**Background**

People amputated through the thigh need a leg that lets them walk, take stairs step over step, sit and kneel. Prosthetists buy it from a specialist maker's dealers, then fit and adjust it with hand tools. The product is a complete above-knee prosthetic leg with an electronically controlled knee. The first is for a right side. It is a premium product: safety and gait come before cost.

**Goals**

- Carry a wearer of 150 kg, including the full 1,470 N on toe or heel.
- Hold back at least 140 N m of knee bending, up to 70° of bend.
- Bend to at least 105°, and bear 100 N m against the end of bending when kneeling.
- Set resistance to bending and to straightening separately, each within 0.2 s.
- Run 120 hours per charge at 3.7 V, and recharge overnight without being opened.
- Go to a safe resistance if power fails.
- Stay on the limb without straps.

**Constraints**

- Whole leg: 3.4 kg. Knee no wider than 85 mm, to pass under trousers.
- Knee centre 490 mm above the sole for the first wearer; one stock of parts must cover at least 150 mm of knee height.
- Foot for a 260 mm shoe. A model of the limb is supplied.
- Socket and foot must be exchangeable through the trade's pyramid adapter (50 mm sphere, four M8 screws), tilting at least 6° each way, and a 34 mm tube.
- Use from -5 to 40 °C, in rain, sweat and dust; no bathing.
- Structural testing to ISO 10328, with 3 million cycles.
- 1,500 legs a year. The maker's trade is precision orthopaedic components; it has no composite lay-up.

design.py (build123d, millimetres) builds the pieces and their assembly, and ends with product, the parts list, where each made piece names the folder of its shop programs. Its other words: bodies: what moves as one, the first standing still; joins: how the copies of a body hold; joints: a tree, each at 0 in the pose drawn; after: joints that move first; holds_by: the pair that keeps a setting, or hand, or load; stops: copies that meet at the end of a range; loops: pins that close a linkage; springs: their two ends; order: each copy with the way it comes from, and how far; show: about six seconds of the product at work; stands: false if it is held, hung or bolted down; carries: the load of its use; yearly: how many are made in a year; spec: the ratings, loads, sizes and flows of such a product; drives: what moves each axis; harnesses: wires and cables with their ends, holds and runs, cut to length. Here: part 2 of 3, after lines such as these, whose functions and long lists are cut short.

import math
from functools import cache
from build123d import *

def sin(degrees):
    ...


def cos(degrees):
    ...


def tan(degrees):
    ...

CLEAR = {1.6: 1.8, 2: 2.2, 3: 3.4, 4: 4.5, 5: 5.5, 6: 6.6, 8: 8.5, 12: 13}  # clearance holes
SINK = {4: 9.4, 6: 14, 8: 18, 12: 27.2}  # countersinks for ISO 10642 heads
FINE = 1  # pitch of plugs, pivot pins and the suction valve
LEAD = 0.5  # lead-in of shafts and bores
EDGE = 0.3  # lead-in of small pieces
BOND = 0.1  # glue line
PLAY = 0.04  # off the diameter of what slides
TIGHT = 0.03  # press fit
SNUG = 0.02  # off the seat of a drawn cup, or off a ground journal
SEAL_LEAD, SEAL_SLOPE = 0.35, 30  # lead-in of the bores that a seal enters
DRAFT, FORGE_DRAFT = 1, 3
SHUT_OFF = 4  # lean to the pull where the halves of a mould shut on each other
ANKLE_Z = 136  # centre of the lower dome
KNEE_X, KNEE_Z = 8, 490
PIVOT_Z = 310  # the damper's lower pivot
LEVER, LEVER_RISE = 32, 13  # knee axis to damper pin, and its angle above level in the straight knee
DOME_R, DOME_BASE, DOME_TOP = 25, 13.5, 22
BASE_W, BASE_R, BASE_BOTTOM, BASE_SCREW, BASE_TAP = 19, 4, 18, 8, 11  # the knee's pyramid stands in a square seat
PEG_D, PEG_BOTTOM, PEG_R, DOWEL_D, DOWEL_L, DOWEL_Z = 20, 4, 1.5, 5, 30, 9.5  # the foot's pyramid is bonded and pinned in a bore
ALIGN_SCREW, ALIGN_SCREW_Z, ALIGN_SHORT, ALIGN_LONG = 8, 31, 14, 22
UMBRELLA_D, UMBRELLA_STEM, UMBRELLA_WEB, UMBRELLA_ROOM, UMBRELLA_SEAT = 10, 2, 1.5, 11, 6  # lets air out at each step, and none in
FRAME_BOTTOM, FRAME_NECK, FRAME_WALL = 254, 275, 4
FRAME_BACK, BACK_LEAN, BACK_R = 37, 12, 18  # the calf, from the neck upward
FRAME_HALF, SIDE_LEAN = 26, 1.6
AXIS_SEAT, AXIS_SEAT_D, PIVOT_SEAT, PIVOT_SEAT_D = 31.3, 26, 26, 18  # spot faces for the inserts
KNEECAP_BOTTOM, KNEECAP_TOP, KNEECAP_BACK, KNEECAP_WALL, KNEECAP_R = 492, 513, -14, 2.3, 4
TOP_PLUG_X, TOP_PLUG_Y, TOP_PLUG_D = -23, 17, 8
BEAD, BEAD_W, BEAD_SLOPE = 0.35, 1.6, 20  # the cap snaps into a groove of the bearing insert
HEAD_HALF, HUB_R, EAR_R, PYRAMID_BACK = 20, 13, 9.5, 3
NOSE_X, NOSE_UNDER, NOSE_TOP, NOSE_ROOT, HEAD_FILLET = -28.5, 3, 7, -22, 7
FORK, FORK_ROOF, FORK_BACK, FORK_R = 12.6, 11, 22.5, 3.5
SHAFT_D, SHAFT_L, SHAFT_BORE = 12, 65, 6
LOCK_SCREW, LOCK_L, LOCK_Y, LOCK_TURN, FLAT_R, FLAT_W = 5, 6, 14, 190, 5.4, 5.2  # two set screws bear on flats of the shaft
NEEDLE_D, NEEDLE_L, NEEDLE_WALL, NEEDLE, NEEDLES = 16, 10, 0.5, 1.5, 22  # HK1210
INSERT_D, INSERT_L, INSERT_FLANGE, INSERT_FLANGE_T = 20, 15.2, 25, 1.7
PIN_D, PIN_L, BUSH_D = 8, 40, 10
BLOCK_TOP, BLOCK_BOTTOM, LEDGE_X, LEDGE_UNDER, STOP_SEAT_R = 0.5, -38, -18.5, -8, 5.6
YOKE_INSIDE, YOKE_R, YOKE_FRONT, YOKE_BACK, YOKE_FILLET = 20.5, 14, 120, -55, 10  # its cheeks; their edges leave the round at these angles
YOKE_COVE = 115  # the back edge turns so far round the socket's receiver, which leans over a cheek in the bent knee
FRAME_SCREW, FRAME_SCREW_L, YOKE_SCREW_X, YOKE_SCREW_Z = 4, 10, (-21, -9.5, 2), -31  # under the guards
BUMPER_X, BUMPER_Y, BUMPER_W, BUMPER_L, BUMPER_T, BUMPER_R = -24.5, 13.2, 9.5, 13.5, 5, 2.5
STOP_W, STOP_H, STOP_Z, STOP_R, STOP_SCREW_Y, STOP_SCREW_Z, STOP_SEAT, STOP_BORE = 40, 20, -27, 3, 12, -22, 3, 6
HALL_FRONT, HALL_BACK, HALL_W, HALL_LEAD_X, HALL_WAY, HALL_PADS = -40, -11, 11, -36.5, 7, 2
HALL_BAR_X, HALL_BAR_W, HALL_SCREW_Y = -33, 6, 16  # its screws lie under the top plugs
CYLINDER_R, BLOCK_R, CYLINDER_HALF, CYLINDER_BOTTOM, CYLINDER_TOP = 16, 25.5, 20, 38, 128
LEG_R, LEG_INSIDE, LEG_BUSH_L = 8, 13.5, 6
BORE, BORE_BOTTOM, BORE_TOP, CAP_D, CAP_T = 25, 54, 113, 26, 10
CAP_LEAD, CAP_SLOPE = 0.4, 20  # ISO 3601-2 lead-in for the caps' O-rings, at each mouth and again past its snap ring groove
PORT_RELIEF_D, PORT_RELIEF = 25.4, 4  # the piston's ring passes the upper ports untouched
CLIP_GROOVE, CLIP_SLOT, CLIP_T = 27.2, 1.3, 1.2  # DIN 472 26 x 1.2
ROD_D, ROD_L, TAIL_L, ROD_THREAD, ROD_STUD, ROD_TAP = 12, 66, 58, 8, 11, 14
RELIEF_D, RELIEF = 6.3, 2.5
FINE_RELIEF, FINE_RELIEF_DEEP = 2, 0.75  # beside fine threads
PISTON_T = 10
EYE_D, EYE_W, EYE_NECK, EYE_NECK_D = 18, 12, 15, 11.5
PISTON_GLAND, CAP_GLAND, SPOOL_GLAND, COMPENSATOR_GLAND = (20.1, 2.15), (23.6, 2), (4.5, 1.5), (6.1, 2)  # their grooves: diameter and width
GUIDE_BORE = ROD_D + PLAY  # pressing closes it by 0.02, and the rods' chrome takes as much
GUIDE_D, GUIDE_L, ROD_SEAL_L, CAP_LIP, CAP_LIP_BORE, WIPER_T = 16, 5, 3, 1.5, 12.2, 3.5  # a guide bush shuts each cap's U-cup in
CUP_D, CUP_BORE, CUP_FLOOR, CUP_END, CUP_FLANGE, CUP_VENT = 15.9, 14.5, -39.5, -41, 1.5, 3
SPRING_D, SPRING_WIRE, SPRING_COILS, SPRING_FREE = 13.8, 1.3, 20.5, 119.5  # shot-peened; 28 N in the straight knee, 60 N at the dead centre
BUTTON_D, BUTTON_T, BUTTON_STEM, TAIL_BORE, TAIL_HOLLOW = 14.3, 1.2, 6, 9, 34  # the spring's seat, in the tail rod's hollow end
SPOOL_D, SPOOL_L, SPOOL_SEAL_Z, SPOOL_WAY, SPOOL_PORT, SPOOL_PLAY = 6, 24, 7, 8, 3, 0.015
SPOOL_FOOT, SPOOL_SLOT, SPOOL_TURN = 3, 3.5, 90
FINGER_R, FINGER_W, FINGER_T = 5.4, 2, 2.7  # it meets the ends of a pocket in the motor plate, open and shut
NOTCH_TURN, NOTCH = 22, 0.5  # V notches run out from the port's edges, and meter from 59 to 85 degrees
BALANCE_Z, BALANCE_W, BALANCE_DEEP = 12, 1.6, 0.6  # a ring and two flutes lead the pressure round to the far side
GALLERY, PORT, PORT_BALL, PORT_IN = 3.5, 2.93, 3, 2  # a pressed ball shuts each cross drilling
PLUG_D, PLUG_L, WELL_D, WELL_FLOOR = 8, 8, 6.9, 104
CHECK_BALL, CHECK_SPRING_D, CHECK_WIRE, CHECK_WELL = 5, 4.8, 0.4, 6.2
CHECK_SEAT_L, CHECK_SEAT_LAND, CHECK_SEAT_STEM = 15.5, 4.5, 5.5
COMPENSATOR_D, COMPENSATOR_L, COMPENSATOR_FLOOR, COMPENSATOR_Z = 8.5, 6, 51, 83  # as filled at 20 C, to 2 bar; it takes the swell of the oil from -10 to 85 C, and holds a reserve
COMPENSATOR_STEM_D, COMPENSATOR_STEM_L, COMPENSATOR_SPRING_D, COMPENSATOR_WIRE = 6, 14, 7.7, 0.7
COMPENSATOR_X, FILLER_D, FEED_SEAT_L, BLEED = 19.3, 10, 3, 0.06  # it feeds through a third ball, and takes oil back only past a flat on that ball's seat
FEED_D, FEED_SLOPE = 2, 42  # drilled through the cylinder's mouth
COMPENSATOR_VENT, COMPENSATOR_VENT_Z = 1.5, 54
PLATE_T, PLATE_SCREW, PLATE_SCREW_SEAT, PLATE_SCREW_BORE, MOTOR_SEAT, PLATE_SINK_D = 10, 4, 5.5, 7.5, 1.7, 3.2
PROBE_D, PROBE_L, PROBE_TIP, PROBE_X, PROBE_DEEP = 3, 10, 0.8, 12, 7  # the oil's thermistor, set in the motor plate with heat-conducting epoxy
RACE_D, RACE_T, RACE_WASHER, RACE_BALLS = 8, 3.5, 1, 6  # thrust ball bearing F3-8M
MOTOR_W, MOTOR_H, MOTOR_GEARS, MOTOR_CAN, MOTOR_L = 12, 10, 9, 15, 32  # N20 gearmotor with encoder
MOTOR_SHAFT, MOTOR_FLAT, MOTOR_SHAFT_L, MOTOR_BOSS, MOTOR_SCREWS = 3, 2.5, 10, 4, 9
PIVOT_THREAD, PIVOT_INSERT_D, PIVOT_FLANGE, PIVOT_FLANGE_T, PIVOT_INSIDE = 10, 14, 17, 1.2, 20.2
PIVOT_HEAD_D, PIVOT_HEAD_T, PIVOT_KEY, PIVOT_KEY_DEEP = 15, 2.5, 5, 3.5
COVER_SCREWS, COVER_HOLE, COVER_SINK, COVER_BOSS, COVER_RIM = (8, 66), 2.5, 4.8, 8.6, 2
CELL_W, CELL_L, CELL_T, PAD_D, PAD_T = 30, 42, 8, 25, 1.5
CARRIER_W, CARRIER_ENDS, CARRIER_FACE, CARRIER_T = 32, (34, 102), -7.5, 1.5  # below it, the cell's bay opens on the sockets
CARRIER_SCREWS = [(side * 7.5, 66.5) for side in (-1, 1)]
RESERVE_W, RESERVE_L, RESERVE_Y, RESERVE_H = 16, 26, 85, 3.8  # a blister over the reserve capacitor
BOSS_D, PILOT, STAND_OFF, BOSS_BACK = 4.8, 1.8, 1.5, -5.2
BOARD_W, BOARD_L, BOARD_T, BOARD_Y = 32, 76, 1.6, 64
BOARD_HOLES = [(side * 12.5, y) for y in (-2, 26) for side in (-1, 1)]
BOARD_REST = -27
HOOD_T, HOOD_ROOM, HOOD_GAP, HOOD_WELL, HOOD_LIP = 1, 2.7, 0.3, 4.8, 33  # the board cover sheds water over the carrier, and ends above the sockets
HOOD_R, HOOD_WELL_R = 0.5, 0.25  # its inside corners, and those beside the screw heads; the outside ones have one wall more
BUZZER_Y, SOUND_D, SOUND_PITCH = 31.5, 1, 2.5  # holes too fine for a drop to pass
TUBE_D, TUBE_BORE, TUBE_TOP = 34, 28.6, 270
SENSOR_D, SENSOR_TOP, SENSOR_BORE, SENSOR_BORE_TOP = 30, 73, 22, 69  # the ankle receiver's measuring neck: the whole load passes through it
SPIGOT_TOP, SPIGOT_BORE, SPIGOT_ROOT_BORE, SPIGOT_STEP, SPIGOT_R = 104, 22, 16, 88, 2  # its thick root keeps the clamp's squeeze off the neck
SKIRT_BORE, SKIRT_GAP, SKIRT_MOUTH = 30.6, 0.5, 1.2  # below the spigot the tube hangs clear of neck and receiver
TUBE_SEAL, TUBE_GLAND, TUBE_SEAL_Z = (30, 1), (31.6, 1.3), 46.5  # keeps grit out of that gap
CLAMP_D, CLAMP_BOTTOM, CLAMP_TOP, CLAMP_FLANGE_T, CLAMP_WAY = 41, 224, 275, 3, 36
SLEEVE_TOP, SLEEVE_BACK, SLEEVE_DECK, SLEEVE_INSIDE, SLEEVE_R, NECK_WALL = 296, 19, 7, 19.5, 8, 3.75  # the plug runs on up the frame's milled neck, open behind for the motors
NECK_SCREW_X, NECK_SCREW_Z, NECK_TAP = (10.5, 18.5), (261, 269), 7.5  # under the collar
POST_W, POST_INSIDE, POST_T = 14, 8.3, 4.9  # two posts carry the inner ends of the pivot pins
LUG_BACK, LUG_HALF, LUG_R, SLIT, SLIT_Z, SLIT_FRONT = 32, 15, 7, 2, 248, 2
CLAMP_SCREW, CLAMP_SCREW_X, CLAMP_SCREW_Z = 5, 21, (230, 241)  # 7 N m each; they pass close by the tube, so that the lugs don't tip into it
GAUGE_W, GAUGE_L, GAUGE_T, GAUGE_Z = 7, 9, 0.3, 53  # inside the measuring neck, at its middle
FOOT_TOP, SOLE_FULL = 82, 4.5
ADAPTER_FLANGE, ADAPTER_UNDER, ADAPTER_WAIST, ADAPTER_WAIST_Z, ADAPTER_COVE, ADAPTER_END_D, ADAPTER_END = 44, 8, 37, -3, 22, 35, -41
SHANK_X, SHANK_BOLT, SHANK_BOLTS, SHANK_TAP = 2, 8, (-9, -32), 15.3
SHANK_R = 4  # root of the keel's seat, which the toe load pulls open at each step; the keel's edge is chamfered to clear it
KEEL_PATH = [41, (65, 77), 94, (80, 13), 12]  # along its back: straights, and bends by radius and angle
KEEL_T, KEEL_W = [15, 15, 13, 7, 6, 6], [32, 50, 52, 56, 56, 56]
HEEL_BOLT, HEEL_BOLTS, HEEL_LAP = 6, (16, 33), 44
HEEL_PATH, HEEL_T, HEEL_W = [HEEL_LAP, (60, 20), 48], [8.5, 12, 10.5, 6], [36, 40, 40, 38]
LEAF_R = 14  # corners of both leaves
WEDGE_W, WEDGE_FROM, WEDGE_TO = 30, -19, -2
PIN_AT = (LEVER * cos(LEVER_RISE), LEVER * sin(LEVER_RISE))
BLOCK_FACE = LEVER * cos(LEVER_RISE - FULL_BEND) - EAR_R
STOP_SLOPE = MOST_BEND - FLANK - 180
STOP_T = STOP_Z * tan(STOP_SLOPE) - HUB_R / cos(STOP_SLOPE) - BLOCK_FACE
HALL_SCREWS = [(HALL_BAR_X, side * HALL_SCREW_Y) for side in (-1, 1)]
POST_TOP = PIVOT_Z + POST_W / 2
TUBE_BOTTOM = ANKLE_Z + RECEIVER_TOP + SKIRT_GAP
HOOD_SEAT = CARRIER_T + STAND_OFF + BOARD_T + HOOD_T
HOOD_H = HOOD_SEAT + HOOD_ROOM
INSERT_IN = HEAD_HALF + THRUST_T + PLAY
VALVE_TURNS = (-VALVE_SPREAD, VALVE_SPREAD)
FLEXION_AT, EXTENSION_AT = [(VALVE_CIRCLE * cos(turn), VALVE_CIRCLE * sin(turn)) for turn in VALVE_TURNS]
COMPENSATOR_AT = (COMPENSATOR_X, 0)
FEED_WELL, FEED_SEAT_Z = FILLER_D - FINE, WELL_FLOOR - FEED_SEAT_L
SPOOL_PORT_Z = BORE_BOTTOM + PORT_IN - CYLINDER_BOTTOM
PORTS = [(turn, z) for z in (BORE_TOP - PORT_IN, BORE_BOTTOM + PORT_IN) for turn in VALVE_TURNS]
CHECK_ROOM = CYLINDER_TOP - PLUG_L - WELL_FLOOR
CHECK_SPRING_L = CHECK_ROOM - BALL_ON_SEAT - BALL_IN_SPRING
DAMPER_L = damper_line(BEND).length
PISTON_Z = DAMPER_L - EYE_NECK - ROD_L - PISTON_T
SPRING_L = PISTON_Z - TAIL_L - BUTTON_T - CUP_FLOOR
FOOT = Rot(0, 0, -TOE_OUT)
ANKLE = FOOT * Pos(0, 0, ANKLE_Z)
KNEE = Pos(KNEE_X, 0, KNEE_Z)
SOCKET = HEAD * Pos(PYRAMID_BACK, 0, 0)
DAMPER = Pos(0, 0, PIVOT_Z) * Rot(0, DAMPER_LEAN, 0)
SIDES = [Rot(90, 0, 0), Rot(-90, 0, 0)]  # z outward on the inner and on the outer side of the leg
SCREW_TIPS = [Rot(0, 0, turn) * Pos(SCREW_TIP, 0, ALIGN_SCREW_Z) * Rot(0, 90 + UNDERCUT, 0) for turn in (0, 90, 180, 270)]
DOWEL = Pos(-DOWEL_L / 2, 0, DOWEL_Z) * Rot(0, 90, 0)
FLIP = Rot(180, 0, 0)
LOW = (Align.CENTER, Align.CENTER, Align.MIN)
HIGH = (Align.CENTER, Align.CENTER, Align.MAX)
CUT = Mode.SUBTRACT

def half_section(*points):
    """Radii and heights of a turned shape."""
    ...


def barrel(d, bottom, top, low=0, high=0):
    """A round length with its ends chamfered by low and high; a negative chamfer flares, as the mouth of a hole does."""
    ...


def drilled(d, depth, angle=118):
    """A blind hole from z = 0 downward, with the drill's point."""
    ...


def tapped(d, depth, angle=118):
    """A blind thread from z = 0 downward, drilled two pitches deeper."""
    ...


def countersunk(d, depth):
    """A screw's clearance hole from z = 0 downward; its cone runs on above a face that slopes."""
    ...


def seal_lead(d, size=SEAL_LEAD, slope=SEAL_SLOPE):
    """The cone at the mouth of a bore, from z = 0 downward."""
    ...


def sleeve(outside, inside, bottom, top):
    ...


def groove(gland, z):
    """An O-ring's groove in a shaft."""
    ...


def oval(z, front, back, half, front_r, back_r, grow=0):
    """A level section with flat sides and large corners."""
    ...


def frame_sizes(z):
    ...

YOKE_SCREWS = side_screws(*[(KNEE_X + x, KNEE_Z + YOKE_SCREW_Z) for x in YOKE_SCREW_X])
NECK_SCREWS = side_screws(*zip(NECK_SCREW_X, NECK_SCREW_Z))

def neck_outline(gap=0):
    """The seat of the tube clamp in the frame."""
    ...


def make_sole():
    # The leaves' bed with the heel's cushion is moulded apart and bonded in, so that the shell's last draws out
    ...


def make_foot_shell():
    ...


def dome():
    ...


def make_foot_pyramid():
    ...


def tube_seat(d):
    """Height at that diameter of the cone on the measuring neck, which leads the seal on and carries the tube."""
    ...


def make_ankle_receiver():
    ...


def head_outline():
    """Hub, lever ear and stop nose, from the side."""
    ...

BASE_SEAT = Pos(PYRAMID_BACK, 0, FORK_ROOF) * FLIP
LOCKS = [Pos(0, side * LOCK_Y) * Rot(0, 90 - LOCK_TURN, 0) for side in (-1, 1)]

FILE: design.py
def make_knee_head():
    with BuildPart() as head:
        extrude(head_outline(), HEAD_HALF, both=True)
        with Locations((PYRAMID_BACK, 0, 0)):
            add(dome())
            add(barrel(SINK[BASE_SCREW], -2 * HUB_R, FORK_ROOF), mode=CUT)
        Box(4 * LEVER, 2 * HEAD_HALF, 4 * LEVER, mode=Mode.INTERSECT)
        with BuildSketch(Pos(PYRAMID_BACK, 0, BASE_BOTTOM)):
            RectangleRounded(BASE_W, BASE_W, BASE_R)
        extrude(amount=DOME_TOP, mode=CUT)
        with Locations(BASE_SEAT):
            add(barrel(CLEAR[BASE_SCREW], -DOME_TOP, 0, 0, (CLEAR[BASE_SCREW] - SINK[BASE_SCREW]) / 2), mode=CUT)
        with Locations(*LOCKS):
            Cylinder(LOCK_SCREW / 2, HUB_R + 2, align=LOW, mode=CUT)
        with Locations((0, 0, FORK_ROOF)):
            Box(4 * LEVER, FORK, 2 * LEVER, align=HIGH, mode=CUT)  # room for the magnet and its sensor
        with BuildSketch():
            with Locations((FORK_BACK + LEVER / 2, 0)):
                RectangleRounded(LEVER, FORK, FORK_R)
        extrude(amount=DOME_TOP, mode=CUT)
        with Locations(SIDES[0]):
            add(barrel(SHAFT_D + SNUG, -HEAD_HALF, HEAD_HALF, -LEAD, -LEAD), mode=CUT)
        with Locations(SIDES[0] * Pos(*PIN_AT)):
            add(barrel(PIN_D - SNUG - TIGHT, -HEAD_HALF, HEAD_HALF, -LEAD, -LEAD), mode=CUT)
    return head.part


def make_main_shaft():
    with BuildPart() as shaft:
        Cylinder(SHAFT_D / 2, SHAFT_L)
        chamfer(shaft.edges().filter_by(GeomType.CIRCLE), LEAD)
        Hole(SHAFT_BORE / 2)
        with Locations(*[(FLAT_R, 0, side * LOCK_Y) for side in (-1, 1)]):
            Box(SHAFT_D, SHAFT_D, FLAT_W, align=(Align.MIN, Align.CENTER, Align.CENTER), mode=CUT)
    return shaft.part


def make_damper_pin():
    """Ground to f7, as its wrapped bush asks."""
    with BuildPart() as pin:
        Cylinder((PIN_D - SNUG) / 2, PIN_L)
        chamfer(pin.edges().filter_by(GeomType.CIRCLE), LEAD)
    return pin.part


def make_bearing_insert():
    with BuildPart() as insert:
        add(barrel(INSERT_D - PLAY, INSERT_IN, INSERT_IN + INSERT_L, EDGE, EDGE))
        add(barrel(INSERT_FLANGE, AXIS_SEAT, AXIS_SEAT + INSERT_FLANGE_T))
        add(groove((INSERT_D - PLAY - 2 * BEAD, BEAD_W), AXIS_SEAT + INSERT_FLANGE_T + BEAD_W / 2), mode=CUT)
        add(barrel(NEEDLE_D - SNUG, INSERT_IN, INSERT_IN + INSERT_L, -EDGE, -EDGE), mode=CUT)
    return insert.part


def block_outline(z):
    """The inside of the frame at that height, from above, about the knee axis."""
    low, high = frame_sizes(KNEE_Z + BLOCK_BOTTOM), frame_sizes(KNEE_Z)
    front, _, half, front_r, _ = (b + (a - b) * z / BLOCK_BOTTOM for a, b in zip(low, high))
    gap = FRAME_WALL + BOND
    with BuildSketch(Plane.XY.offset(z)) as outline:
        with Locations((YOKE_R + 1, 0)):
            Rectangle(YOKE_R + 1 + KNEE_X - front - gap, 2 * (half - gap), align=(Align.MAX, Align.CENTER))
        fillet(outline.vertices().group_by(Axis.X)[0], front_r - gap)
    return outline.sketch


def yoke_outline():
    """The block and its cheeks, from the side."""
    front, back = [(YOKE_R * cos(turn), YOKE_R * sin(turn)) for turn in (YOKE_FRONT, YOKE_BACK)]
    toe = ((YOKE_R - BLOCK_TOP * sin(YOKE_FRONT)) / cos(YOKE_FRONT), BLOCK_TOP)
    with BuildSketch(Plane.XZ) as outline:
        with BuildLine():
            FilletPolyline(front, toe, (-4 * YOKE_R, BLOCK_TOP), radius=YOKE_FILLET)
            heel = JernArc(back, (sin(YOKE_BACK), -cos(YOKE_BACK)), YOKE_FILLET, YOKE_COVE) @ 1
            Polyline((-4 * YOKE_R, BLOCK_TOP), (-4 * YOKE_R, BLOCK_BOTTOM), (heel.X, BLOCK_BOTTOM), heel)
            RadiusArc(front, back, YOKE_R)
        make_face()
    return outline.sketch


BUMPERS = [Pos(BUMPER_X, side * BUMPER_Y, NOSE_UNDER - BUMPER_T) for side in (-1, 1)]
STOP = Pos(BLOCK_FACE, 0, STOP_Z) * Rot(0, 90, 0)
STOP_SCREWS = [Pos(STOP_Z - STOP_SCREW_Z, side * STOP_SCREW_Y) for side in (-1, 1)]


def bumper_outline():
    with BuildSketch() as outline:
        RectangleRounded(BUMPER_W, BUMPER_L, BUMPER_R)
    return outline.sketch


def make_extension_bumper():
    """Polyurethane of 60 Shore D; the half that stands proud gives about 1 mm under 200 N m."""
    with BuildPart() as bumper:
        extrude(bumper_outline(), BUMPER_T / 2)
        extrude(bumper.faces().sort_by(Axis.Z)[-1], BUMPER_T / 2, taper=2 * DRAFT)
    return bumper.part


def make_stop_block():
    with BuildPart() as block:
        loft([block_outline(BLOCK_BOTTOM), block_outline(YOKE_R + 1)], ruled=True)
        extrude(yoke_outline(), 2 * YOKE_INSIDE, both=True, mode=Mode.INTERSECT)
        with BuildSketch(Plane.XZ):
            Polygon((LEDGE_X, BLOCK_BOTTOM), (2 * YOKE_R, BLOCK_BOTTOM), (2 * YOKE_R, 2 * YOKE_R), (HALL_FRONT, 2 * YOKE_R), (HALL_FRONT, BLOCK_TOP), (LEDGE_X, BLOCK_TOP), align=None)
        extrude(amount=YOKE_INSIDE, both=True, mode=CUT)
        with BuildSketch(Plane.YZ.offset(BLOCK_FACE)):
            with Locations((0, LEDGE_UNDER)):
                RectangleRounded(2 * YOKE_INSIDE, -BLOCK_BOTTOM, STOP_SEAT_R, align=(Align.CENTER, Align.MAX))
        extrude(amount=YOKE_R, mode=CUT)
        with Locations(SIDES[0]):
            Cylinder(INSERT_D / 2, 4 * YOKE_INSIDE, mode=CUT)
        with Locations(*[KNEE.inverse() * place for place in YOKE_SCREWS]):
            Cylinder(FRAME_SCREW / 2, 3 * FRAME_SCREW_L, mode=CUT)
        for place in BUMPERS:
            extrude(place * bumper_outline(), BUMPER_T, mode=CUT)
        with Locations(*[STOP * place for place in STOP_SCREWS]):
            add(tapped(3, 7), mode=CUT)
        with Locations(*[(*at, BLOCK_TOP) for at in HALL_SCREWS]):
            add(tapped(2, 6), mode=CUT)
        with Locations((HALL_LEAD_X, 0, 0)):
            add(barrel(HALL_WAY, BLOCK_BOTTOM, BLOCK_TOP), mode=CUT)
    return block.part


def make_flexion_stop():
    """Its face slopes, so that the lever's underside lands flat on it."""
    with BuildPart() as stop:
        with BuildSketch():
            RectangleRounded(STOP_H, STOP_W, STOP_R)
        extrude(amount=STOP_H)
        with Locations(*[Pos(0, 0, STOP_H) * place for place in STOP_SCREWS]):
            CounterBoreHole(CLEAR[3] / 2, STOP_BORE / 2, STOP_H - STOP_SEAT)
        split(bisect_by=Plane(Pos(0, 0, STOP_T) * Rot(0, STOP_SLOPE, 0)), keep=Keep.BOTTOM)
    return stop.part


def make_pivot_insert():
    with BuildPart() as insert:
        add(barrel(PIVOT_INSERT_D - BOND, PIVOT_INSIDE, PIVOT_SEAT, EDGE))
        add(barrel(PIVOT_FLANGE, PIVOT_SEAT, PIVOT_SEAT + PIVOT_FLANGE_T))
        Cylinder(PIVOT_THREAD / 2, 4 * PIVOT_SEAT, mode=CUT)
    return insert.part


def make_pivot_pin():
    seat = PIVOT_SEAT + PIVOT_FLANGE_T
    with BuildPart() as pin:
        add(barrel(PIN_D - PLAY, POST_INSIDE + EDGE, seat, LEAD))
        add(barrel(PIVOT_THREAD, PIVOT_INSIDE + BOND, seat, LEAD))
        add(groove((PIVOT_THREAD - 2 * FINE_RELIEF_DEEP, 1.5), seat - 0.75), mode=CUT)
        add(barrel(PIVOT_HEAD_D, seat, seat + PIVOT_HEAD_T, 0, 1))
        with Locations((0, 0, seat + PIVOT_HEAD_T)):
            add(drilled(PIVOT_KEY, PIVOT_KEY_DEEP + 1), mode=CUT)
        with BuildSketch(Plane.XY.offset(seat + PIVOT_HEAD_T)):
            RegularPolygon(PIVOT_KEY / 2, 6, major_radius=False)
        extrude(amount=-PIVOT_KEY_DEEP, mode=CUT)
    return pin.part


# Damper. Bending drives oil from under the piston through the flexion spool and its ball to the top; straightening returns it through the other ball and spool

CLIP_SEATS = (BORE_BOTTOM - CAP_T - CUP_FLANGE - CLIP_SLOT, BORE_TOP + CAP_T)
FEED = Pos(PORT_RELIEF_D / 2, 0, BORE_TOP - PORT_IN) * Rot(0, FEED_SLOPE - 90, 0)
SPOOL_AXES = [Pos(*at) * Rot(0, 0, 180 + turn) for at, turn in zip((FLEXION_AT, EXTENSION_AT), VALVE_TURNS)]  # both stand open
SHUT = [math.copysign(SPOOL_TURN, turn) for turn in VALVE_TURNS]


def cylinder_outline():
    """Round in front of the bore, with the valve block behind it."""
    side = math.sqrt(BLOCK_R ** 2 - CYLINDER_HALF ** 2)
    reach = math.hypot(LEG_R, CYLINDER_HALF)
    tangent = math.degrees(math.atan2(CYLINDER_HALF, -LEG_R) + math.acos(CYLINDER_R / reach))
    front = (CYLINDER_R * cos(tangent), CYLINDER_R * sin(tangent))
    with BuildSketch() as outline:
        with BuildLine():
            Polyline(front, (-LEG_R, CYLINDER_HALF), (side, CYLINDER_HALF))
            mirror(about=Plane.XZ)
            ThreePointArc(front, (-CYLINDER_R, 0), (front[0], -front[1]))
            ThreePointArc((side, CYLINDER_HALF), (BLOCK_R, 0), (side, -CYLINDER_HALF))
        make_face()
    return outline.sketch


def make_cylinder():
    with BuildPart() as cylinder:
        with BuildSketch(Plane.XZ):
            Circle(LEG_R)
            Rectangle(2 * LEG_R, CYLINDER_BOTTOM, align=(Align.CENTER, Align.MIN))
        extrude(amount=CYLINDER_HALF, both=True)
        Box(4 * LEG_R, 2 * LEG_INSIDE, 4 * CYLINDER_BOTTOM, mode=CUT)
        with Locations(SIDES[0]):
            add(barrel(BUSH_D, -CYLINDER_HALF, CYLINDER_HALF, -EDGE, -EDGE), mode=CUT)
        extrude(Pos(0, 0, CYLINDER_BOTTOM) * cylinder_outline(), CYLINDER_TOP - CYLINDER_BOTTOM)
        add(barrel(BORE, BORE_BOTTOM, BORE_TOP), mode=CUT)
        add(barrel(CAP_D, CYLINDER_BOTTOM, BORE_BOTTOM), mode=CUT)
        add(barrel(CAP_D, BORE_TOP, CYLINDER_TOP), mode=CUT)
        relief = BORE_TOP - PORT_RELIEF
        revolve(half_section((0, BORE_TOP), (PORT_RELIEF_D / 2, BORE_TOP), (PORT_RELIEF_D / 2, relief), (0, relief - PORT_RELIEF_D / 2 / tan(SEAL_SLOPE))), Axis.Z, mode=CUT)
        with Locations((0, 0, CYLINDER_TOP), (0, 0, CLIP_SEATS[1]), Pos(0, 0, CYLINDER_BOTTOM) * FLIP, Pos(0, 0, CLIP_SEATS[0] + CLIP_SLOT) * FLIP):
            add(seal_lead(CAP_D, CAP_LEAD, CAP_SLOPE), mode=CUT)
        for z in CLIP_SEATS:
            add(barrel(CLIP_GROOVE, z, z + CLIP_SLOT), mode=CUT)
        with Locations(FLEXION_AT, EXTENSION_AT):
            add(barrel(WELL_D, WELL_FLOOR, CYLINDER_TOP), mode=CUT)
            add(barrel(PLUG_D, CYLINDER_TOP - PLUG_L - 2 * FINE, CYLINDER_TOP), mode=CUT)
        with Locations(FLEXION_AT, EXTENSION_AT):
            add(barrel(GALLERY, CYLINDER_BOTTOM, WELL_FLOOR), mode=CUT)
            with Locations(Pos(0, 0, CYLINDER_BOTTOM) * FLIP):
                add(drilled(SPOOL_D - 0.2, SPOOL_L + LEAD), mode=CUT)
                Cylinder(SPOOL_D / 2, SPOOL_L + LEAD, align=HIGH, mode=CUT)
                add(seal_lead(SPOOL_D), mode=CUT)
        with Locations(EXTENSION_AT):
            add(barrel(CHECK_WELL, WELL_FLOOR - CHECK_ROOM, WELL_FLOOR), mode=CUT)
        with Locations(COMPENSATOR_AT):
            add(barrel(COMPENSATOR_D - 0.2, COMPENSATOR_FLOOR, WELL_FLOOR), mode=CUT)
            add(barrel(COMPENSATOR_D, COMPENSATOR_FLOOR + COMPENSATOR_STEM_L - 1, WELL_FLOOR), mode=CUT)
            add(barrel(FILLER_D, CYLINDER_TOP - PLUG_L - 2 * FINE, CYLINDER_TOP), mode=CUT)
            with Locations((0, 0, CYLINDER_TOP)):
                add(drilled(FEED_WELL, CYLINDER_TOP - FEED_SEAT_Z, 2 * SEAL_SLOPE), mode=CUT)  # its cone leads the seal in
            with Locations(Pos(0, 0, CYLINDER_BOTTOM) * FLIP):
                add(tapped(PLATE_SCREW, 9), mode=CUT)
        with Locations(*[Rot(0, 0, turn) * Pos(0, 0, z) * Rot(0, 90, 0) for turn, z in PORTS]):
            Cylinder(PORT / 2, 2 * BLOCK_R, align=LOW, mode=CUT)
        with Locations(FEED):
            Cylinder(FEED_D / 2, 1.5 * FEED_WELL, mode=CUT)
        with Locations(Pos(COMPENSATOR_X, 0, COMPENSATOR_VENT_Z) * Rot(0, 90, 0)):
            Cylinder(COMPENSATOR_VENT / 2, BLOCK_R, align=LOW, mode=CUT)
    return cylinder.part


def make_end_cap():
    with BuildPart() as cap:
        add(barrel(CAP_D - PLAY, 0, CAP_T, BOND))
        add(groove(CAP_GLAND, CAP_T / 2), mode=CUT)
        add(barrel(GUIDE_D, 0, CAP_T - CAP_LIP, -LEAD), mode=CUT)
        Hole(CAP_LIP_BORE / 2)
    return cap.part


def make_guide_bush():
    with BuildPart() as bush:
        add(barrel(GUIDE_D + PLAY, 0, GUIDE_L, 0, EDGE))
        add(barrel(GUIDE_BORE, 0, GUIDE_L, -EDGE), mode=CUT)
    return bush.part


def make_piston():
    with BuildPart() as piston:
        add(barrel(BORE - 2 * BOND, 0, PISTON_T, EDGE, EDGE))  # only its glide ring touches the bore
        add(groove(PISTON_GLAND, PISTON_T / 2), mode=CUT)
        Hole((ROD_THREAD + BOND) / 2)
    return piston.part

def make_piston_rod():
    with BuildPart() as rod:
        add(barrel(ROD_D - PLAY, 0, ROD_L, 0, LEAD))
        add(barrel(ROD_THREAD, -PISTON_T - ROD_STUD, 0, 1))
        add(groove((RELIEF_D, RELIEF), -PISTON_T), mode=CUT)
        with Locations((0, 0, ROD_L)):
            add(tapped(ROD_THREAD, ROD_TAP), mode=CUT)
    return rod.part


def make_tail_rod():
    with BuildPart() as rod:
        add(barrel(ROD_D - PLAY, -TAIL_L, 0, EDGE))
        add(tapped(ROD_THREAD, ROD_TAP), mode=CUT)
        with Locations(Pos(0, 0, -TAIL_L) * FLIP):
            add(drilled(TAIL_BORE, TAIL_HOLLOW, 140), mode=CUT)
    return rod.part


def make_spring_seat():
    with BuildPart() as seat:
        add(barrel(BUTTON_D, -BUTTON_T, 0))
        add(barrel(TAIL_BORE - BOND, 0, BUTTON_STEM, 0, LEAD))
    return seat.part


def make_rod_eye():
    with BuildPart() as eye:
        Sphere(EYE_D / 2)
        Box(EYE_D, EYE_W, 2 * EYE_D, mode=Mode.INTERSECT)
        add(barrel(EYE_NECK_D, -EYE_NECK, 0))
        add(barrel(ROD_THREAD, -EYE_NECK - ROD_STUD, -EYE_NECK, 1))
        add(groove((RELIEF_D, RELIEF), -EYE_NECK - RELIEF / 2), mode=CUT)
        with Locations(SIDES[0]):
            add(barrel(BUSH_D, -EYE_W / 2, EYE_W / 2, -EDGE, -EDGE), mode=CUT)
    return eye.part


def make_spring_tube():
    top = BORE_BOTTOM - CAP_T
    with BuildPart() as tube:
        add(barrel(CUP_D, CUP_END, top, 1))
        add(barrel(CAP_D - BOND, top - CUP_FLANGE, top))
        add(barrel(CUP_BORE, CUP_FLOOR, top), mode=CUT)
        Hole(CUP_VENT / 2)
    return tube.part


def finger_outline():
    with BuildSketch() as outline:
        Circle((SPOOL_D - SPOOL_PLAY) / 2)
        Rectangle(FINGER_R, FINGER_W, align=(Align.MIN, Align.CENTER))
        fillet(outline.vertices().filter_by_position(Axis.X, 1, SPOOL_D / 2), FINGER_W / 2)
    return outline.sketch


NOTCHES = [Rot(0, 0, side + turn) * Pos(SPOOL_D / 2 - NOTCH, 0, SPOOL_PORT_Z) for side in (0, 180) for turn in (-NOTCH_TURN, NOTCH_TURN)]


def make_valve_spool():
    """Oil enters from both sides, so that no side load is left when it throttles, and leaves along the axis."""
    with BuildPart() as spool:
        add(barrel(SPOOL_D - SPOOL_PLAY, -SPOOL_FOOT, SPOOL_L, 0, EDGE))
        extrude(Pos(0, 0, -SPOOL_FOOT) * finger_outline(), FINGER_T)
        add([groove(SPOOL_GLAND, SPOOL_SEAL_Z), groove((SPOOL_D - 2 * BALANCE_DEEP, BALANCE_W), BALANCE_Z)], mode=CUT)
        with Locations((0, 0, SPOOL_L)):
            add(drilled(SPOOL_PORT, SPOOL_WAY), mode=CUT)
        with Locations(Pos(0, 0, SPOOL_PORT_Z) * Rot(0, 90, 0)):
            Hole(SPOOL_PORT / 2)
        with BuildSketch(*[Pos(0, 0, (BALANCE_Z + SPOOL_PORT_Z) / 2) * side * Pos(0, 0, SPOOL_D / 2 - BALANCE_DEEP) for side in SIDES]):
            SlotCenterToCenter(SPOOL_PORT_Z - BALANCE_Z, BALANCE_W, rotation=90)
        extrude(amount=SPOOL_D, mode=CUT)
        with BuildSketch(*[notch * SIDES[0] for notch in NOTCHES]):
            Polygon((0, 0), (2 * NOTCH, 0), (2 * NOTCH, 2 * NOTCH), align=None)
        extrude(amount=SPOOL_D / 2, both=True, mode=CUT)
        with Locations(((MOTOR_SHAFT - MOTOR_FLAT) / 2, 0, -SPOOL_FOOT)):
            Box(MOTOR_FLAT + SNUG, 2 * SPOOL_D, SPOOL_SLOT, align=LOW, mode=CUT)  # takes the motor's D shaft
    return spool.part


def make_check_seat():
    """Seat of the extension ball. Its stem ends under the oil plug, so that pressure can't drive it out."""
    with BuildPart() as seat:
        add(barrel(WELL_D + TIGHT, 0, CHECK_SEAT_LAND, EDGE))
        add(barrel(CHECK_SEAT_STEM, CHECK_SEAT_LAND, CHECK_SEAT_L))
        Hole(GALLERY / 2)
        with Locations(Pos(0, 0, BORE_TOP - PORT_IN - WELL_FLOOR) * Rot(0, 90, 0)):
            Hole(SPOOL_PORT / 2)
    return seat.part


def make_feed_seat():
    """Seat of the compensator's ball, and its piston's upper stop."""
    with BuildPart() as seat:
        add(barrel(FEED_WELL + TIGHT, 0, FEED_SEAT_L, EDGE))
        Hole(GALLERY / 2)
        with Locations((FEED_WELL - BLEED, 0)):
            Box(FEED_WELL, FEED_WELL, FEED_SEAT_L, align=LOW, mode=CUT)
    return seat.part


def make_compensator_piston():
    with BuildPart() as piston:
        add(barrel(COMPENSATOR_D - PLAY, 0, COMPENSATOR_L, EDGE))
        add(barrel(COMPENSATOR_STEM_D, -COMPENSATOR_STEM_L, 0, LEAD))  # guides the spring, and stops on the floor
        add(groove(COMPENSATOR_GLAND, COMPENSATOR_L / 2), mode=CUT)
    return piston.part


def plate_outline():
    with BuildSketch() as outline:
        add(cylinder_outline())
        split(bisect_by=Plane.YZ.offset(LEG_R + BOND))  # the cylinder's legs clock it
    return outline.sketch


MOTORS = [Pos(*at) * Rot(0, 0, 90) for at in (FLEXION_AT, EXTENSION_AT)]
MOTOR_HOLES = [motor * Pos(side * MOTOR_SCREWS / 2, 0) for motor in MOTORS for side in (-1, 1)]


def finger_pocket(shut):
    """About a spool. The motor finds its zero by running the finger against the shut end."""
    middle, reach = shut / 2, FINGER_W / 2 / sin(SPOOL_TURN / 2)
    with BuildSketch() as pocket:
        with Locations(Pos(-reach * cos(middle), -reach * sin(middle)) * Rot(0, 0, middle - SPOOL_TURN / 2)):
            Rectangle(2 * FINGER_R, 2 * FINGER_R, align=Align.MIN)
        Circle(FINGER_R + FINGER_W / 2, mode=Mode.INTERSECT)
        fillet(pocket.vertices(), FINGER_W / 2 - BOND)
    return pocket.sketch


def make_motor_plate():
    with BuildPart() as plate:
        extrude(plate_outline(), PLATE_T)
        with Locations(*[Pos(0, 0, PLATE_T) * motor for motor in MOTORS]):
            CounterBoreHole(MOTOR_BOSS / 2 + BOND, (RACE_D + BOND) / 2, SPOOL_FOOT + RACE_T)
        for axis, shut in zip(SPOOL_AXES, SHUT):
            extrude(Pos(0, 0, PLATE_T) * axis * finger_pocket(shut), -SPOOL_FOOT - EDGE, mode=CUT)
        with Locations(Pos(*COMPENSATOR_AT) * FLIP):
            CounterBoreHole(CLEAR[PLATE_SCREW] / 2, PLATE_SCREW_BORE / 2, PLATE_SCREW_SEAT)
        with Locations(*[Pos(0, 0, PLATE_T) * place for place in MOTOR_HOLES]):
            CounterBoreHole(CLEAR[1.6] / 2, PLATE_SINK_D / 2, PLATE_T - MOTOR_SEAT)
        with Locations(Pos(PROBE_X, 0) * FLIP):
            add(drilled(PROBE_D + 2 * BOND, PROBE_DEEP, 140), mode=CUT)
    return plate.part


def make_extension_spring():
    return sleeve(SPRING_D, SPRING_D - 2 * SPRING_WIRE, 0, SPRING_L)


def make_check_spring():
    return sleeve(CHECK_SPRING_D, CHECK_SPRING_D - 2 * CHECK_WIRE, 0, CHECK_SPRING_L)


def make_compensator_spring():
    return sleeve(COMPENSATOR_SPRING_D, COMPENSATOR_SPRING_D - 2 * COMPENSATOR_WIRE, 0, COMPENSATOR_Z - COMPENSATOR_FLOOR)


# Electronics

POSTS = [(x, BOARD_Y + y) for x, y in BOARD_HOLES]
SOUND_HOLES = [(x * SOUND_PITCH, BOARD_Y + BUZZER_Y + y * SOUND_PITCH) for x, y in ((0, 0), (1, 0), (0, 1), (-1, 0), (0, -1))]


def make_carrier():
    bottom, top = CARRIER_ENDS
    front = CARRIER_FACE - CARRIER_T
    with BuildPart() as carrier:
        with BuildSketch(Pos(0, (bottom + top) / 2, front)):
            RectangleRounded(CARRIER_W, top - bottom, LEAD)
        extrude(amount=CARRIER_T)
        for wall, mode in ((CARRIER_T, Mode.ADD), (0, CUT)):
            with BuildSketch(Pos(0, RESERVE_Y, front + wall)):
                RectangleRounded(RESERVE_W + 2 * wall, RESERVE_L + 2 * wall, LEAD + wall)
            extrude(amount=RESERVE_H - STAND_OFF, taper=DRAFT, mode=mode)
        with BuildSketch(Plane.XY.offset(front)):
            with Locations(*POSTS, *[(x, BOARD_Y + BOARD_REST) for x, _ in BOARD_HOLES[:2]]):
                Circle(BOSS_D / 2)
        extrude(amount=-STAND_OFF, taper=DRAFT)
        with BuildSketch(Plane.XY.offset(CARRIER_FACE)):
            with Locations(*POSTS):
                Circle(BOSS_D / 2)
        extrude(amount=BOSS_BACK - CARRIER_FACE, taper=DRAFT)
        with BuildSketch(Plane.XY.offset(CARRIER_FACE)):
            with Locations(*CARRIER_SCREWS):
                Circle(BOSS_D / 2 + EDGE)
        extrude(amount=-FRAME_WALL * cos(BACK_LEAN) - CARRIER_FACE, taper=DRAFT)
        with Locations(*POSTS, *CARRIER_SCREWS):
            Hole(PILOT / 2)
    return carrier.part


def hood_well(wall):
    """A screw's well in the board cover, rounded at its floor and where it leaves the roof."""
    side, floor, roof = 0.8 * wall, HOOD_SEAT - wall, HOOD_H - wall
    foot = HOOD_WELL / 2 + side
    mouth = foot + HOOD_ROOM * tan(DRAFT)
    with BuildPart() as well:
        with BuildSketch(Plane.XZ) as section:
            Polygon((0, floor), (foot, floor), (mouth, roof), (HOOD_WELL, roof), (HOOD_WELL, roof + HOOD_T), (0, roof + HOOD_T), align=None)
            fillet(section.vertices().sort_by_distance((foot, floor, 0))[0], HOOD_WELL_R + side)
            fillet(section.vertices().sort_by_distance((mouth, roof, 0))[0], HOOD_R + 0.8 * HOOD_T - side)
        revolve(axis=Axis.Z)
    return well.part


def hood_body(wall):
    """From the carrier's face toward the damper; the lower end is open, and leans."""
    top, grow = CARRIER_ENDS[-1] + HOOD_GAP + HOOD_T - wall, HOOD_GAP + HOOD_T - wall
    with BuildPart() as body:
        with BuildSketch(Pos(0, top)):
            Rectangle(CARRIER_W + 2 * grow, top - HOOD_LIP + HOOD_T, align=(Align.CENTER, Align.MAX))
        extrude(amount=HOOD_H - wall, taper=DRAFT / 2)
        rim, open_end = body.faces().sort_by(Axis.Z)[0], body.faces().sort_by(Axis.Y)[0]
        fillet(body.edges() - rim.edges() - open_end.edges(), HOOD_R + HOOD_T - wall)
        split(bisect_by=Plane((0, HOOD_LIP, HOOD_H), z_dir=(0, cos(SHUT_OFF), -sin(SHUT_OFF))))
        with Locations(*POSTS):
            add(hood_well(wall), mode=CUT)
    return body.part


def make_board_cover():
    with BuildPart() as cover:
        add(hood_body(0))
        add(hood_body(HOOD_T), mode=CUT)
        with Locations(*POSTS):
            Hole(COVER_HOLE / 2)
        with Locations(*SOUND_HOLES):
            Hole(SOUND_D / 2)
    return cover.part


def make_main_board():
    with BuildPart() as board:
        with BuildSketch():
            Rectangle(BOARD_W, BOARD_L)
            with Locations(*BOARD_HOLES):
                Circle(COVER_HOLE / 2, mode=CUT)
        extrude(amount=BOARD_T)
    return board.part


def make_hall_board():
    with BuildPart() as board:
        with BuildSketch():
            with Locations(((HALL_FRONT + HALL_BACK) / 2, 0)):
                Rectangle(HALL_BACK - HALL_FRONT, HALL_W)
            with Locations((HALL_BAR_X, 0)):
                Rectangle(HALL_BAR_W, 2 * HALL_SCREW_Y + HALL_BAR_W)
            with Locations(*HALL_SCREWS):
                Circle(CLEAR[2] / 2, mode=CUT)
        extrude(amount=BOARD_T)
    return board.part


# Tube

def clamp_outline():
    """The slit ring with its two lugs."""
    with BuildSketch() as outline:
        Circle(CLAMP_D / 2)
        Rectangle(LUG_BACK, 2 * LUG_HALF, align=(Align.MIN, Align.CENTER))
        fillet(outline.vertices().filter_by_position(Axis.X, 1, CLAMP_D / 2), LUG_R)
    return outline.sketch


def make_tube_clamp():
    """It is bonded into the frame's neck, and held by four screws there and by the pivot pins above."""
    with BuildPart() as clamp:
        extrude(neck_outline(BOND), SLEEVE_TOP - FRAME_BOTTOM)
        chamfer(clamp.edges().group_by(Axis.Z)[-1], LEAD)
        for x, half in ((SLEEVE_BACK, 2 * FRAME_HALF), (SLEEVE_DECK, SLEEVE_INSIDE)):
            with BuildSketch(Pos(x, 0, CLAMP_TOP)):
                RectangleRounded(CLAMP_D, 2 * half, SLEEVE_R, align=(Align.MIN, Align.CENTER))
            extrude(amount=SLEEVE_TOP - CLAMP_TOP, mode=CUT)
        extrude(oval(FRAME_BOTTOM, *frame_sizes(FRAME_NECK), -1), -CLAMP_FLANGE_T)
        with Locations(*[place * Pos(0, 0, -NECK_WALL) for place in NECK_SCREWS]):
            add(tapped(FRAME_SCREW, NECK_TAP), mode=CUT)
        extrude(Pos(0, 0, CLAMP_BOTTOM) * clamp_outline(), FRAME_BOTTOM - CLAMP_BOTTOM)
        add(barrel(TUBE_D, CLAMP_BOTTOM, TUBE_TOP, -LEAD), mode=CUT)
        with Locations((0, 0, CLAMP_TOP)):
            Box(POST_W, 2 * (POST_INSIDE + POST_T), POST_TOP - CLAMP_TOP, align=LOW)
        chamfer(clamp.edges().group_by(Axis.Z)[-1], 1)
        with BuildSketch(Plane.XY.offset(POST_TOP)):
            SlotOverall(CLAMP_WAY, 2 * POST_INSIDE)  # for the spring tube and the gauges' lead
        extrude(amount=TUBE_TOP - POST_TOP, mode=CUT)
        with Locations(Pos(0, 0, PIVOT_Z) * SIDES[0]):
            Cylinder(PIN_D / 2, CLAMP_D, mode=CUT)
        with Locations((LUG_BACK, 0, SLIT_Z)):
            Box(2 * LUG_BACK, SLIT, SLIT_Z, align=HIGH, mode=CUT)
        with Locations((LUG_BACK + SLIT_FRONT, 0, SLIT_Z)):
            Box(2 * LUG_BACK, 2 * CLAMP_D, SLIT, mode=CUT)
        with Locations(*[Pos(CLAMP_SCREW_X, 0, z) * SIDES[1] for z in CLAMP_SCREW_Z]):
            Cylinder(CLAMP_SCREW / 2, CLAMP_D, mode=CUT)
            Cylinder(CLEAR[CLAMP_SCREW] / 2, CLAMP_D, align=LOW, mode=CUT)
    return clamp.part


def make_sensor_tube():
    """As cut to this wearer."""
    seat = [(d / 2, ANKLE_Z + tube_seat(d)) for d in (SKIRT_BORE, TUBE_BORE)]
    with BuildPart() as tube:
        add(barrel(TUBE_D - PLAY, TUBE_BOTTOM, TUBE_TOP, 0, LEAD))
        revolve(half_section((0, TUBE_BOTTOM), (SKIRT_BORE / 2 + SKIRT_MOUTH, TUBE_BOTTOM), (SKIRT_BORE / 2, TUBE_BOTTOM + SKIRT_MOUTH), *seat,
                             (TUBE_BORE / 2, TUBE_TOP), (0, TUBE_TOP)), Axis.Z, mode=CUT)
        fillet(tube.edges().filter_by(GeomType.CIRCLE).sort_by_distance((0, 0, seat[1][1]))[0], SPIGOT_R)
        with Locations((0, 0, ANKLE_Z + TUBE_SEAL_Z)):
            Cylinder(TUBE_GLAND[0] / 2, TUBE_GLAND[1], mode=CUT)
    return tube.part


# Foot

def make_foot_adapter():
    with BuildPart() as adapter:
        with BuildSketch(Plane.XZ):
            with BuildLine():
                under, waist = (ADAPTER_FLANGE / 2, ADAPTER_UNDER), (ADAPTER_WAIST / 2, ADAPTER_WAIST_Z)
                Polyline(waist, (ADAPTER_END_D / 2, ADAPTER_END + 1), (ADAPTER_END_D / 2 - 1, ADAPTER_END), (0, ADAPTER_END), (0, DOME_BASE), (ADAPTER_FLANGE / 2, DOME_BASE), under)
                RadiusArc(waist, under, ADAPTER_COVE)
            make_face()
        revolve(axis=Axis.Z)
        add(dome())
        add(barrel(PEG_D, PEG_BOTTOM, DOME_TOP, 0, -EDGE), mode=CUT)
        fillet(adapter.edges().filter_by(GeomType.CIRCLE).filter_by_position(Axis.Z, PEG_BOTTOM - BOND, PEG_BOTTOM + BOND), PEG_R)
        with Locations(DOWEL * Pos(0, 0, ADAPTER_FLANGE - 1)):
            add(drilled(DOWEL_D - SNUG, ADAPTER_FLANGE), mode=CUT)
        with BuildSketch(Plane.XZ) as seat:
            with Locations((SHANK_X, 0)):
                Rectangle(ADAPTER_FLANGE, -2 * ADAPTER_END, align=(Align.MIN, Align.MAX))
            fillet(seat.vertices().sort_by_distance((SHANK_X, 0, 0))[0], SHANK_R)
        extrude(amount=ADAPTER_FLANGE, both=True, mode=CUT)
        with Locations(*[Pos(SHANK_X, 0, z) * Rot(0, 90, 0) for z in SHANK_BOLTS]):
            add(tapped(SHANK_BOLT, SHANK_TAP, 140), mode=CUT)
    return adapter.part


def leaf_stations(start, path):
    """A frame on the back of a leaf at each end of its straights and bends: x along it, z out of it."""
    stations = [start]
    for step in path:
        if isinstance(step, tuple):
            stations.append(stations[-1] * Pos(0, 0, -step[0]) * Rot(0, step[1], 0) * Pos(0, 0, step[0]))
        else:
            stations.append(stations[-1] * Pos(step, 0, 0))
    return stations


def leaf_line(stations, path, depths):
    """The line that runs so deep under a leaf's back, from the side."""
    points = [Plane.XZ.to_local_coords((station * Pos(0, 0, -depth)).position) for station, depth in zip(stations, depths)]
    with BuildLine(mode=Mode.PRIVATE) as line:
        for a, b, step, depth in zip(points, points[1:], path, depths):
            if isinstance(step, tuple):
                RadiusArc(a, b, step[0] - depth)
            else:
                Line(a, b)
    return line.wire()


def leaf_die(stations, path):
    """A plane through the leaf's tip, square to the press's stroke."""
    return stations[-1] * Rot(0, -sum(angle for _, angle in path[1::2]) / 2, 0)


def leaf(stations, path, thicknesses, widths):
    """A forged strip that tapers as its bending moment does. It is parted on its back, and its sides have draft."""
    die, height = leaf_die(stations, path), 1.5 * max(widths)
    places = [(die.inverse() * station).position for station in stations]
    edge = [(place.X, width / 2 + (height - place.Z) * tan(FORGE_DRAFT)) for place, width in zip(places, widths)]
    beyond = height * tan(FORGE_DRAFT) + BOND
    edge = [(edge[0][0] - beyond - LEAD, edge[0][1]), *edge[1:3], (beyond, edge[-1][1])]
    with BuildPart() as strip:
        with BuildSketch(Plane.XZ):
            with BuildLine():
                back, face = leaf_line(stations, path, [0] * len(stations)), leaf_line(stations, path, thicknesses)
                add([back, face])
                Line(back @ 0, face @ 0)
                Line(back @ 1, face @ 1)
            make_face()
        extrude(amount=max(widths), both=True)
        with BuildSketch(die * Pos(0, 0, height)) as plan:
            Polygon(*[(x, -y) for x, y in edge], *edge[::-1], align=None)
            fillet(plan.vertices().group_by(Axis.X)[-1], LEAF_R)
        extrude(amount=-height - 2 * max(thicknesses), taper=FORGE_DRAFT, mode=Mode.INTERSECT)
    return strip.part


KEEL = leaf_stations(Pos(SHANK_X + KEEL_T[0], 0, ANKLE_Z) * Rot(0, 90, 0), KEEL_PATH)
HEEL = leaf_stations(KEEL[2] * Pos(HEEL_LAP, 0) * Rot(0, 180, 0), HEEL_PATH)
SHANK_SEATS = [KEEL[0] * Pos(-z, 0) for z in SHANK_BOLTS]
HEEL_SEATS = [KEEL[2] * Pos(along, 0, (KEEL_T[2] - KEEL_T[3]) * along / KEEL_PATH[2] - KEEL_T[2]) * FLIP for along in HEEL_BOLTS]


def keel_leaf():
    with BuildPart() as keel:
        add(leaf(KEEL, KEEL_PATH, KEEL_T, KEEL_W))
        chamfer(keel.edges().sort_by_distance((SHANK_X, 0, ANKLE_Z))[0], SHANK_R)
    return keel.part


def heel_leaf():
    return leaf(HEEL, HEEL_PATH, HEEL_T, HEEL_W)


def make_keel_spring():
    with BuildPart() as keel:
        add(keel_leaf())
        with Locations(*SHANK_SEATS):
            Cylinder(CLEAR[SHANK_BOLT] / 2, 3 * KEEL_T[0], mode=CUT)
        with Locations(*HEEL_SEATS):
            add(countersunk(HEEL_BOLT, KEEL_T[0]), mode=CUT)  # on the side that the toe load presses together
    return keel.part


def make_heel_spring():
    with BuildPart() as heel:
        add(heel_leaf())
        with Locations(*HEEL_SEATS):
            Cylinder(HEEL_BOLT / 2, 4 * KEEL_T[0], mode=CUT)
    return heel.part


def make_heel_wedge():
    with BuildPart() as wedge:
        with BuildSketch(Plane.XZ):
            with Locations(((WEDGE_FROM + WEDGE_TO) / 2, FOOT_TOP / 2)):
                Rectangle(WEDGE_TO - WEDGE_FROM, FOOT_TOP)
        extrude(amount=WEDGE_W / 2, both=True)
        add([keel_leaf(), heel_leaf()], mode=CUT)
    return wedge.solids().sort_by(Axis.Z)[1]  # what lies between the leaves


# Bought parts

def make_cap_screw(d, length):
    head, key = {1.6: (3, 1.5), 2: (3.8, 1.5), 3: (5.5, 2.5), 4: (7, 3), 5: (8.5, 4), 8: (13, 6)}[d]
    with BuildPart() as screw:
        add(barrel(head, 0, d, 0, d / 10))
        add(barrel(d, -length, 0, min(0.12 * d, 0.6)))
        with BuildSketch(Plane.XY.offset(d)):
            RegularPolygon(key / 2, 6, major_radius=False)
        extrude(amount=-0.55 * d, mode=CUT)
    return screw.part


def make_set_screw(d, length):
    with BuildPart() as screw:
        add(barrel(d, -length, 0, 0.6))
        with BuildSketch():
            RegularPolygon(d / 4, 6, major_radius=False)
        extrude(amount=-0.55 * d, mode=CUT)
    return screw.part


def make_countersunk_screw(d, length):
    with BuildPart() as screw:
        add(barrel(d, -length, 0, 0.6, -0.62 * d))
        with BuildSketch():
            RegularPolygon(d / 3, 6, major_radius=False)
        extrude(amount=-0.44 * d, mode=CUT)
    return screw.part


def sunk(d):
    """From the mouth of a countersink down to its screw's head."""
    return Pos(0, 0, 1.12 * d - SINK[d] / 2)


def make_tapping_screw(length):
    with BuildPart() as screw:
        add(barrel(4.2, 0, 1.8, 0, 0.7))
        add(barrel(2.2, -length, 0, 0.9))
        with Locations((0, 0, 1.8)):
            Box(2.2, 0.5, 2, mode=CUT)
            Box(0.5, 2.2, 2, mode=CUT)
    return screw.part


def make_o_ring(bore, cord):
    with BuildPart() as ring:
        Torus((bore + cord) / 2, cord / 2)
    return ring.part


def make_ball(d):
    with BuildPart() as ball:
        Sphere(d / 2)
    return ball.part


def make_needle_cup():
    with BuildPart() as cup:
        Cylinder(NEEDLE_D / 2, NEEDLE_L)
        fillet(cup.edges().filter_by(GeomType.CIRCLE), 0.8 * NEEDLE_WALL)
        Cylinder(NEEDLE_D / 2 - NEEDLE_WALL, NEEDLE_L - 2 * NEEDLE_WALL, mode=CUT)
        Cylinder(SHAFT_D / 2 + 0.2 * NEEDLE, NEEDLE_L, mode=CUT)
    return cup.part


def make_needles():
    middle, room = (SHAFT_D + NEEDLE) / 2, NEEDLE_L - 2 * NEEDLE_WALL
    with BuildPart() as needles:
        Cylinder(middle + 0.25 * NEEDLE, room - 0.2)  # the cage
        Cylinder(middle - 0.2 * NEEDLE, room, mode=CUT)
        with PolarLocations(middle, NEEDLES):
            Cylinder(NEEDLE / 2 - 0.01, room - 0.4 * NEEDLE - 0.6)
    return needles.part


def make_race_washer():
    return sleeve(RACE_D, MOTOR_SHAFT + 0.2, 0, RACE_WASHER)


def make_race_balls():
    ball = RACE_T - 2 * RACE_WASHER
    with BuildPart() as race:
        add(sleeve(RACE_D - 0.2, MOTOR_SHAFT, RACE_T - RACE_WASHER - 0.05, RACE_T))
        add(sleeve(RACE_D - 0.4, MOTOR_SHAFT + 0.4, (RACE_T - 0.3) / 2, (RACE_T + 0.3) / 2))  # the cage
        with Locations((0, 0, RACE_T / 2)), PolarLocations((RACE_D + MOTOR_SHAFT) / 4, RACE_BALLS):
            Sphere(ball / 2)
    return race.part


def make_rod_seal():
    """Its lips face the oil, and stand a little into rod and bore."""
    rod, bore = ROD_D / 2, GUIDE_D / 2
    with BuildPart() as seal:
        revolve(half_section((rod - 0.2, 0), (rod + 0.5, 0), ((rod + bore) / 2, 1.3), (bore - 0.5, 0), (bore + 0.2, 0), (bore, ROD_SEAL_L), (rod, ROD_SEAL_L)), Axis.Z)
    return seal.part


def make_wiper():
    rod, bore = ROD_D / 2, CAP_D / 2 + 0.02
    with BuildPart() as wiper:
        revolve(half_section((rod + 1, 0), (bore, 0), (bore, WIPER_T), (rod + 2, WIPER_T), (rod + 0.4, WIPER_T + 1), (rod - 0.05, WIPER_T + 1), (rod + 1, 2)), Axis.Z)
    return wiper.part


def make_snap_ring():
    with BuildPart() as ring:
        with BuildSketch():
            Circle(CLIP_GROOVE / 2)
            with Locations((-0.55, 0)):
                Circle(CLIP_GROOVE / 2 - 2.25, mode=CUT)
            with Locations((-9.9, 4.65), (-9.9, -4.65)):
                Circle(2.1)
                Circle(1, mode=CUT)
            Rectangle(CLIP_GROOVE, 5.3, align=(Align.MAX, Align.CENTER), mode=CUT)
        extrude(amount=CLIP_T)
    return ring.part


def make_top_plug():
    with BuildPart() as plug:
        add(barrel(TOP_PLUG_D + 3, 0, 1.5, 0, 0.8))
        shank = TOP_PLUG_D / 2 - 0.05
        revolve(half_section((shank, 0), (shank, -KNEECAP_WALL), (shank + 0.35, -3.1), (shank - 0.5, -8), (shank - 1, -8), (shank - 1, 0)), Axis.Z)
        with Locations((0, 0, -0.8)):
            Box(1.3, 2 * TOP_PLUG_D, 8, align=HIGH, mode=CUT)
            Box(2 * TOP_PLUG_D, 1.3, 8, align=HIGH, mode=CUT)
    return plug.part


def make_umbrella_valve():
    stem, rim = UMBRELLA_STEM / 2, UMBRELLA_D / 2
    with BuildPart() as valve:
        revolve(half_section((0, -4), (0.7, -4), (1.5, -2), (1.5, -UMBRELLA_WEB), (stem, -UMBRELLA_WEB), (stem, 0.7), (rim - 0.5, 0), (rim, 0), (rim, 0.4), (stem, 1.5), (0, 1.5)), Axis.Z)
    return valve.part


def make_valve_motor():
    end = -MOTOR_GEARS - MOTOR_CAN
    with BuildPart() as motor:
        Box(MOTOR_W, MOTOR_H, MOTOR_GEARS, align=HIGH)
        Cylinder(MOTOR_BOSS / 2, 0.8, align=LOW)
        Cylinder(MOTOR_SHAFT / 2 + TIGHT, MOTOR_GEARS, mode=CUT)
        with GridLocations(MOTOR_SCREWS, 0, 2, 1):
            Cylinder(0.8, 4, mode=CUT)
        with BuildSketch(Plane.XY.offset(-MOTOR_GEARS)):
            Circle(MOTOR_W / 2)
            Rectangle(2 * MOTOR_W, MOTOR_H, mode=Mode.INTERSECT)
        extrude(amount=-MOTOR_CAN)
        add(barrel(5, -MOTOR_L, end))
        with Locations((0, 0, end - 2)):
            Box(MOTOR_W, MOTOR_H, 1, align=HIGH)  # the encoder's board
        add(barrel(7.6, -MOTOR_L, 3 - MOTOR_L))
    return motor.part


def make_motor_shaft():
    with BuildPart() as shaft:
        add(barrel(MOTOR_SHAFT, -MOTOR_GEARS / 2, MOTOR_SHAFT_L))
        with Locations((0, MOTOR_FLAT, 1)):
            Box(MOTOR_SHAFT, MOTOR_SHAFT, MOTOR_SHAFT_L, align=LOW, mode=CUT)
    return shaft.part


def make_cell():
    with BuildPart() as cell:
        Box(CELL_W, CELL_L, CELL_T, align=LOW)
        fillet(cell.edges().filter_by(Axis.Y), 0.3 * CELL_T)
    return cell.part


def make_strain_gauge():
    with BuildPart() as gauge:
        add(sleeve(SENSOR_BORE - PLAY, SENSOR_BORE - 2 * GAUGE_T, 0, GAUGE_L))
        with Locations((SENSOR_BORE / 2, 0)):
            Box(GAUGE_W, GAUGE_W, GAUGE_L, align=LOW, mode=Mode.INTERSECT)
    return gauge.part


# Places inside the damper
PISTON = DAMPER * Pos(0, 0, PISTON_Z)
EYE = DAMPER * Pos(0, 0, DAMPER_L)
CAPS = [DAMPER * Pos(0, 0, BORE_TOP), DAMPER * Pos(0, 0, BORE_BOTTOM) * FLIP]
PLATE = DAMPER * Pos(0, 0, CYLINDER_BOTTOM - PLATE_T)
SPOOLS = [DAMPER * Pos(0, 0, CYLINDER_BOTTOM) * axis for axis in SPOOL_AXES]
COMPENSATOR = DAMPER * Pos(*COMPENSATOR_AT, COMPENSATOR_Z)
PROBE = PLATE * Pos(PROBE_X, 0, PROBE_DEEP - PROBE_L)
PIVOTS = [Pos(0, 0, PIVOT_Z) * side for side in SIDES]
CHEEKS = [KNEE * side for side in SIDES]
ALIGNERS = [adapter * tip for adapter in (ANKLE, SOCKET) for tip in SCREW_TIPS[1:] + SCREW_TIPS[:1]]

if __name__ == "__main__":
    assembly = Compound(children=[
        FOOT * make_foot_shell(),  # Foot shell-1
        FOOT * make_sole(),  # Sole-1

        FOOT * make_keel_spring(),  # Keel spring-1
        FOOT * make_heel_spring(),  # Heel spring-1
        FOOT * make_heel_wedge(),  # Heel wedge-1
        *[FOOT * seat * sunk(HEEL_BOLT) * make_countersunk_screw(HEEL_BOLT, 20) for seat in HEEL_SEATS],  # Heel screw
        ANKLE * make_foot_adapter(),  # Foot adapter-1
        ANKLE * make_foot_pyramid(),  # Foot pyramid-1
        ANKLE * DOWEL * barrel(DOWEL_D, 0, DOWEL_L, EDGE, EDGE),  # Pyramid dowel-1
        *[FOOT * seat * sleeve(16, 8.4, 0, 1.6) for seat in SHANK_SEATS],  # Shank washer
        *[FOOT * seat * Pos(0, 0, 1.6) * make_cap_screw(SHANK_BOLT, 30) for seat in SHANK_SEATS],  # Shank bolt
        ANKLE * make_ankle_receiver(),  # Ankle receiver-1
        *[tip * Pos(0, 0, ALIGN_SHORT) * make_set_screw(ALIGN_SCREW, ALIGN_SHORT) for tip in ALIGNERS[:-1]],  # Alignment screw
        ALIGNERS[-1] * Pos(0, 0, ALIGN_LONG) * make_set_screw(ALIGN_SCREW, ALIGN_LONG),  # Long alignment screw-1
        *[ANKLE * Rot(0, 0, turn) * Pos(0, 0, GAUGE_Z) * make_strain_gauge() for turn in (0, 180)],  # Strain gauge
        Pos() * make_sensor_tube(),  # Sensor tube-1
        ANKLE * Pos(0, 0, TUBE_SEAL_Z) * make_o_ring(*TUBE_SEAL),  # Tube seal-1
        Pos() * make_tube_clamp(),  # Tube clamp-1
        *[place * sunk(FRAME_SCREW) * make_countersunk_screw(FRAME_SCREW, FRAME_SCREW_L) for place in NECK_SCREWS + YOKE_SCREWS],  # Frame screw
        *[Pos(CLAMP_SCREW_X, LUG_HALF, z) * SIDES[1] * make_cap_screw(CLAMP_SCREW, 25) for z in CLAMP_SCREW_Z],  # Clamp screw
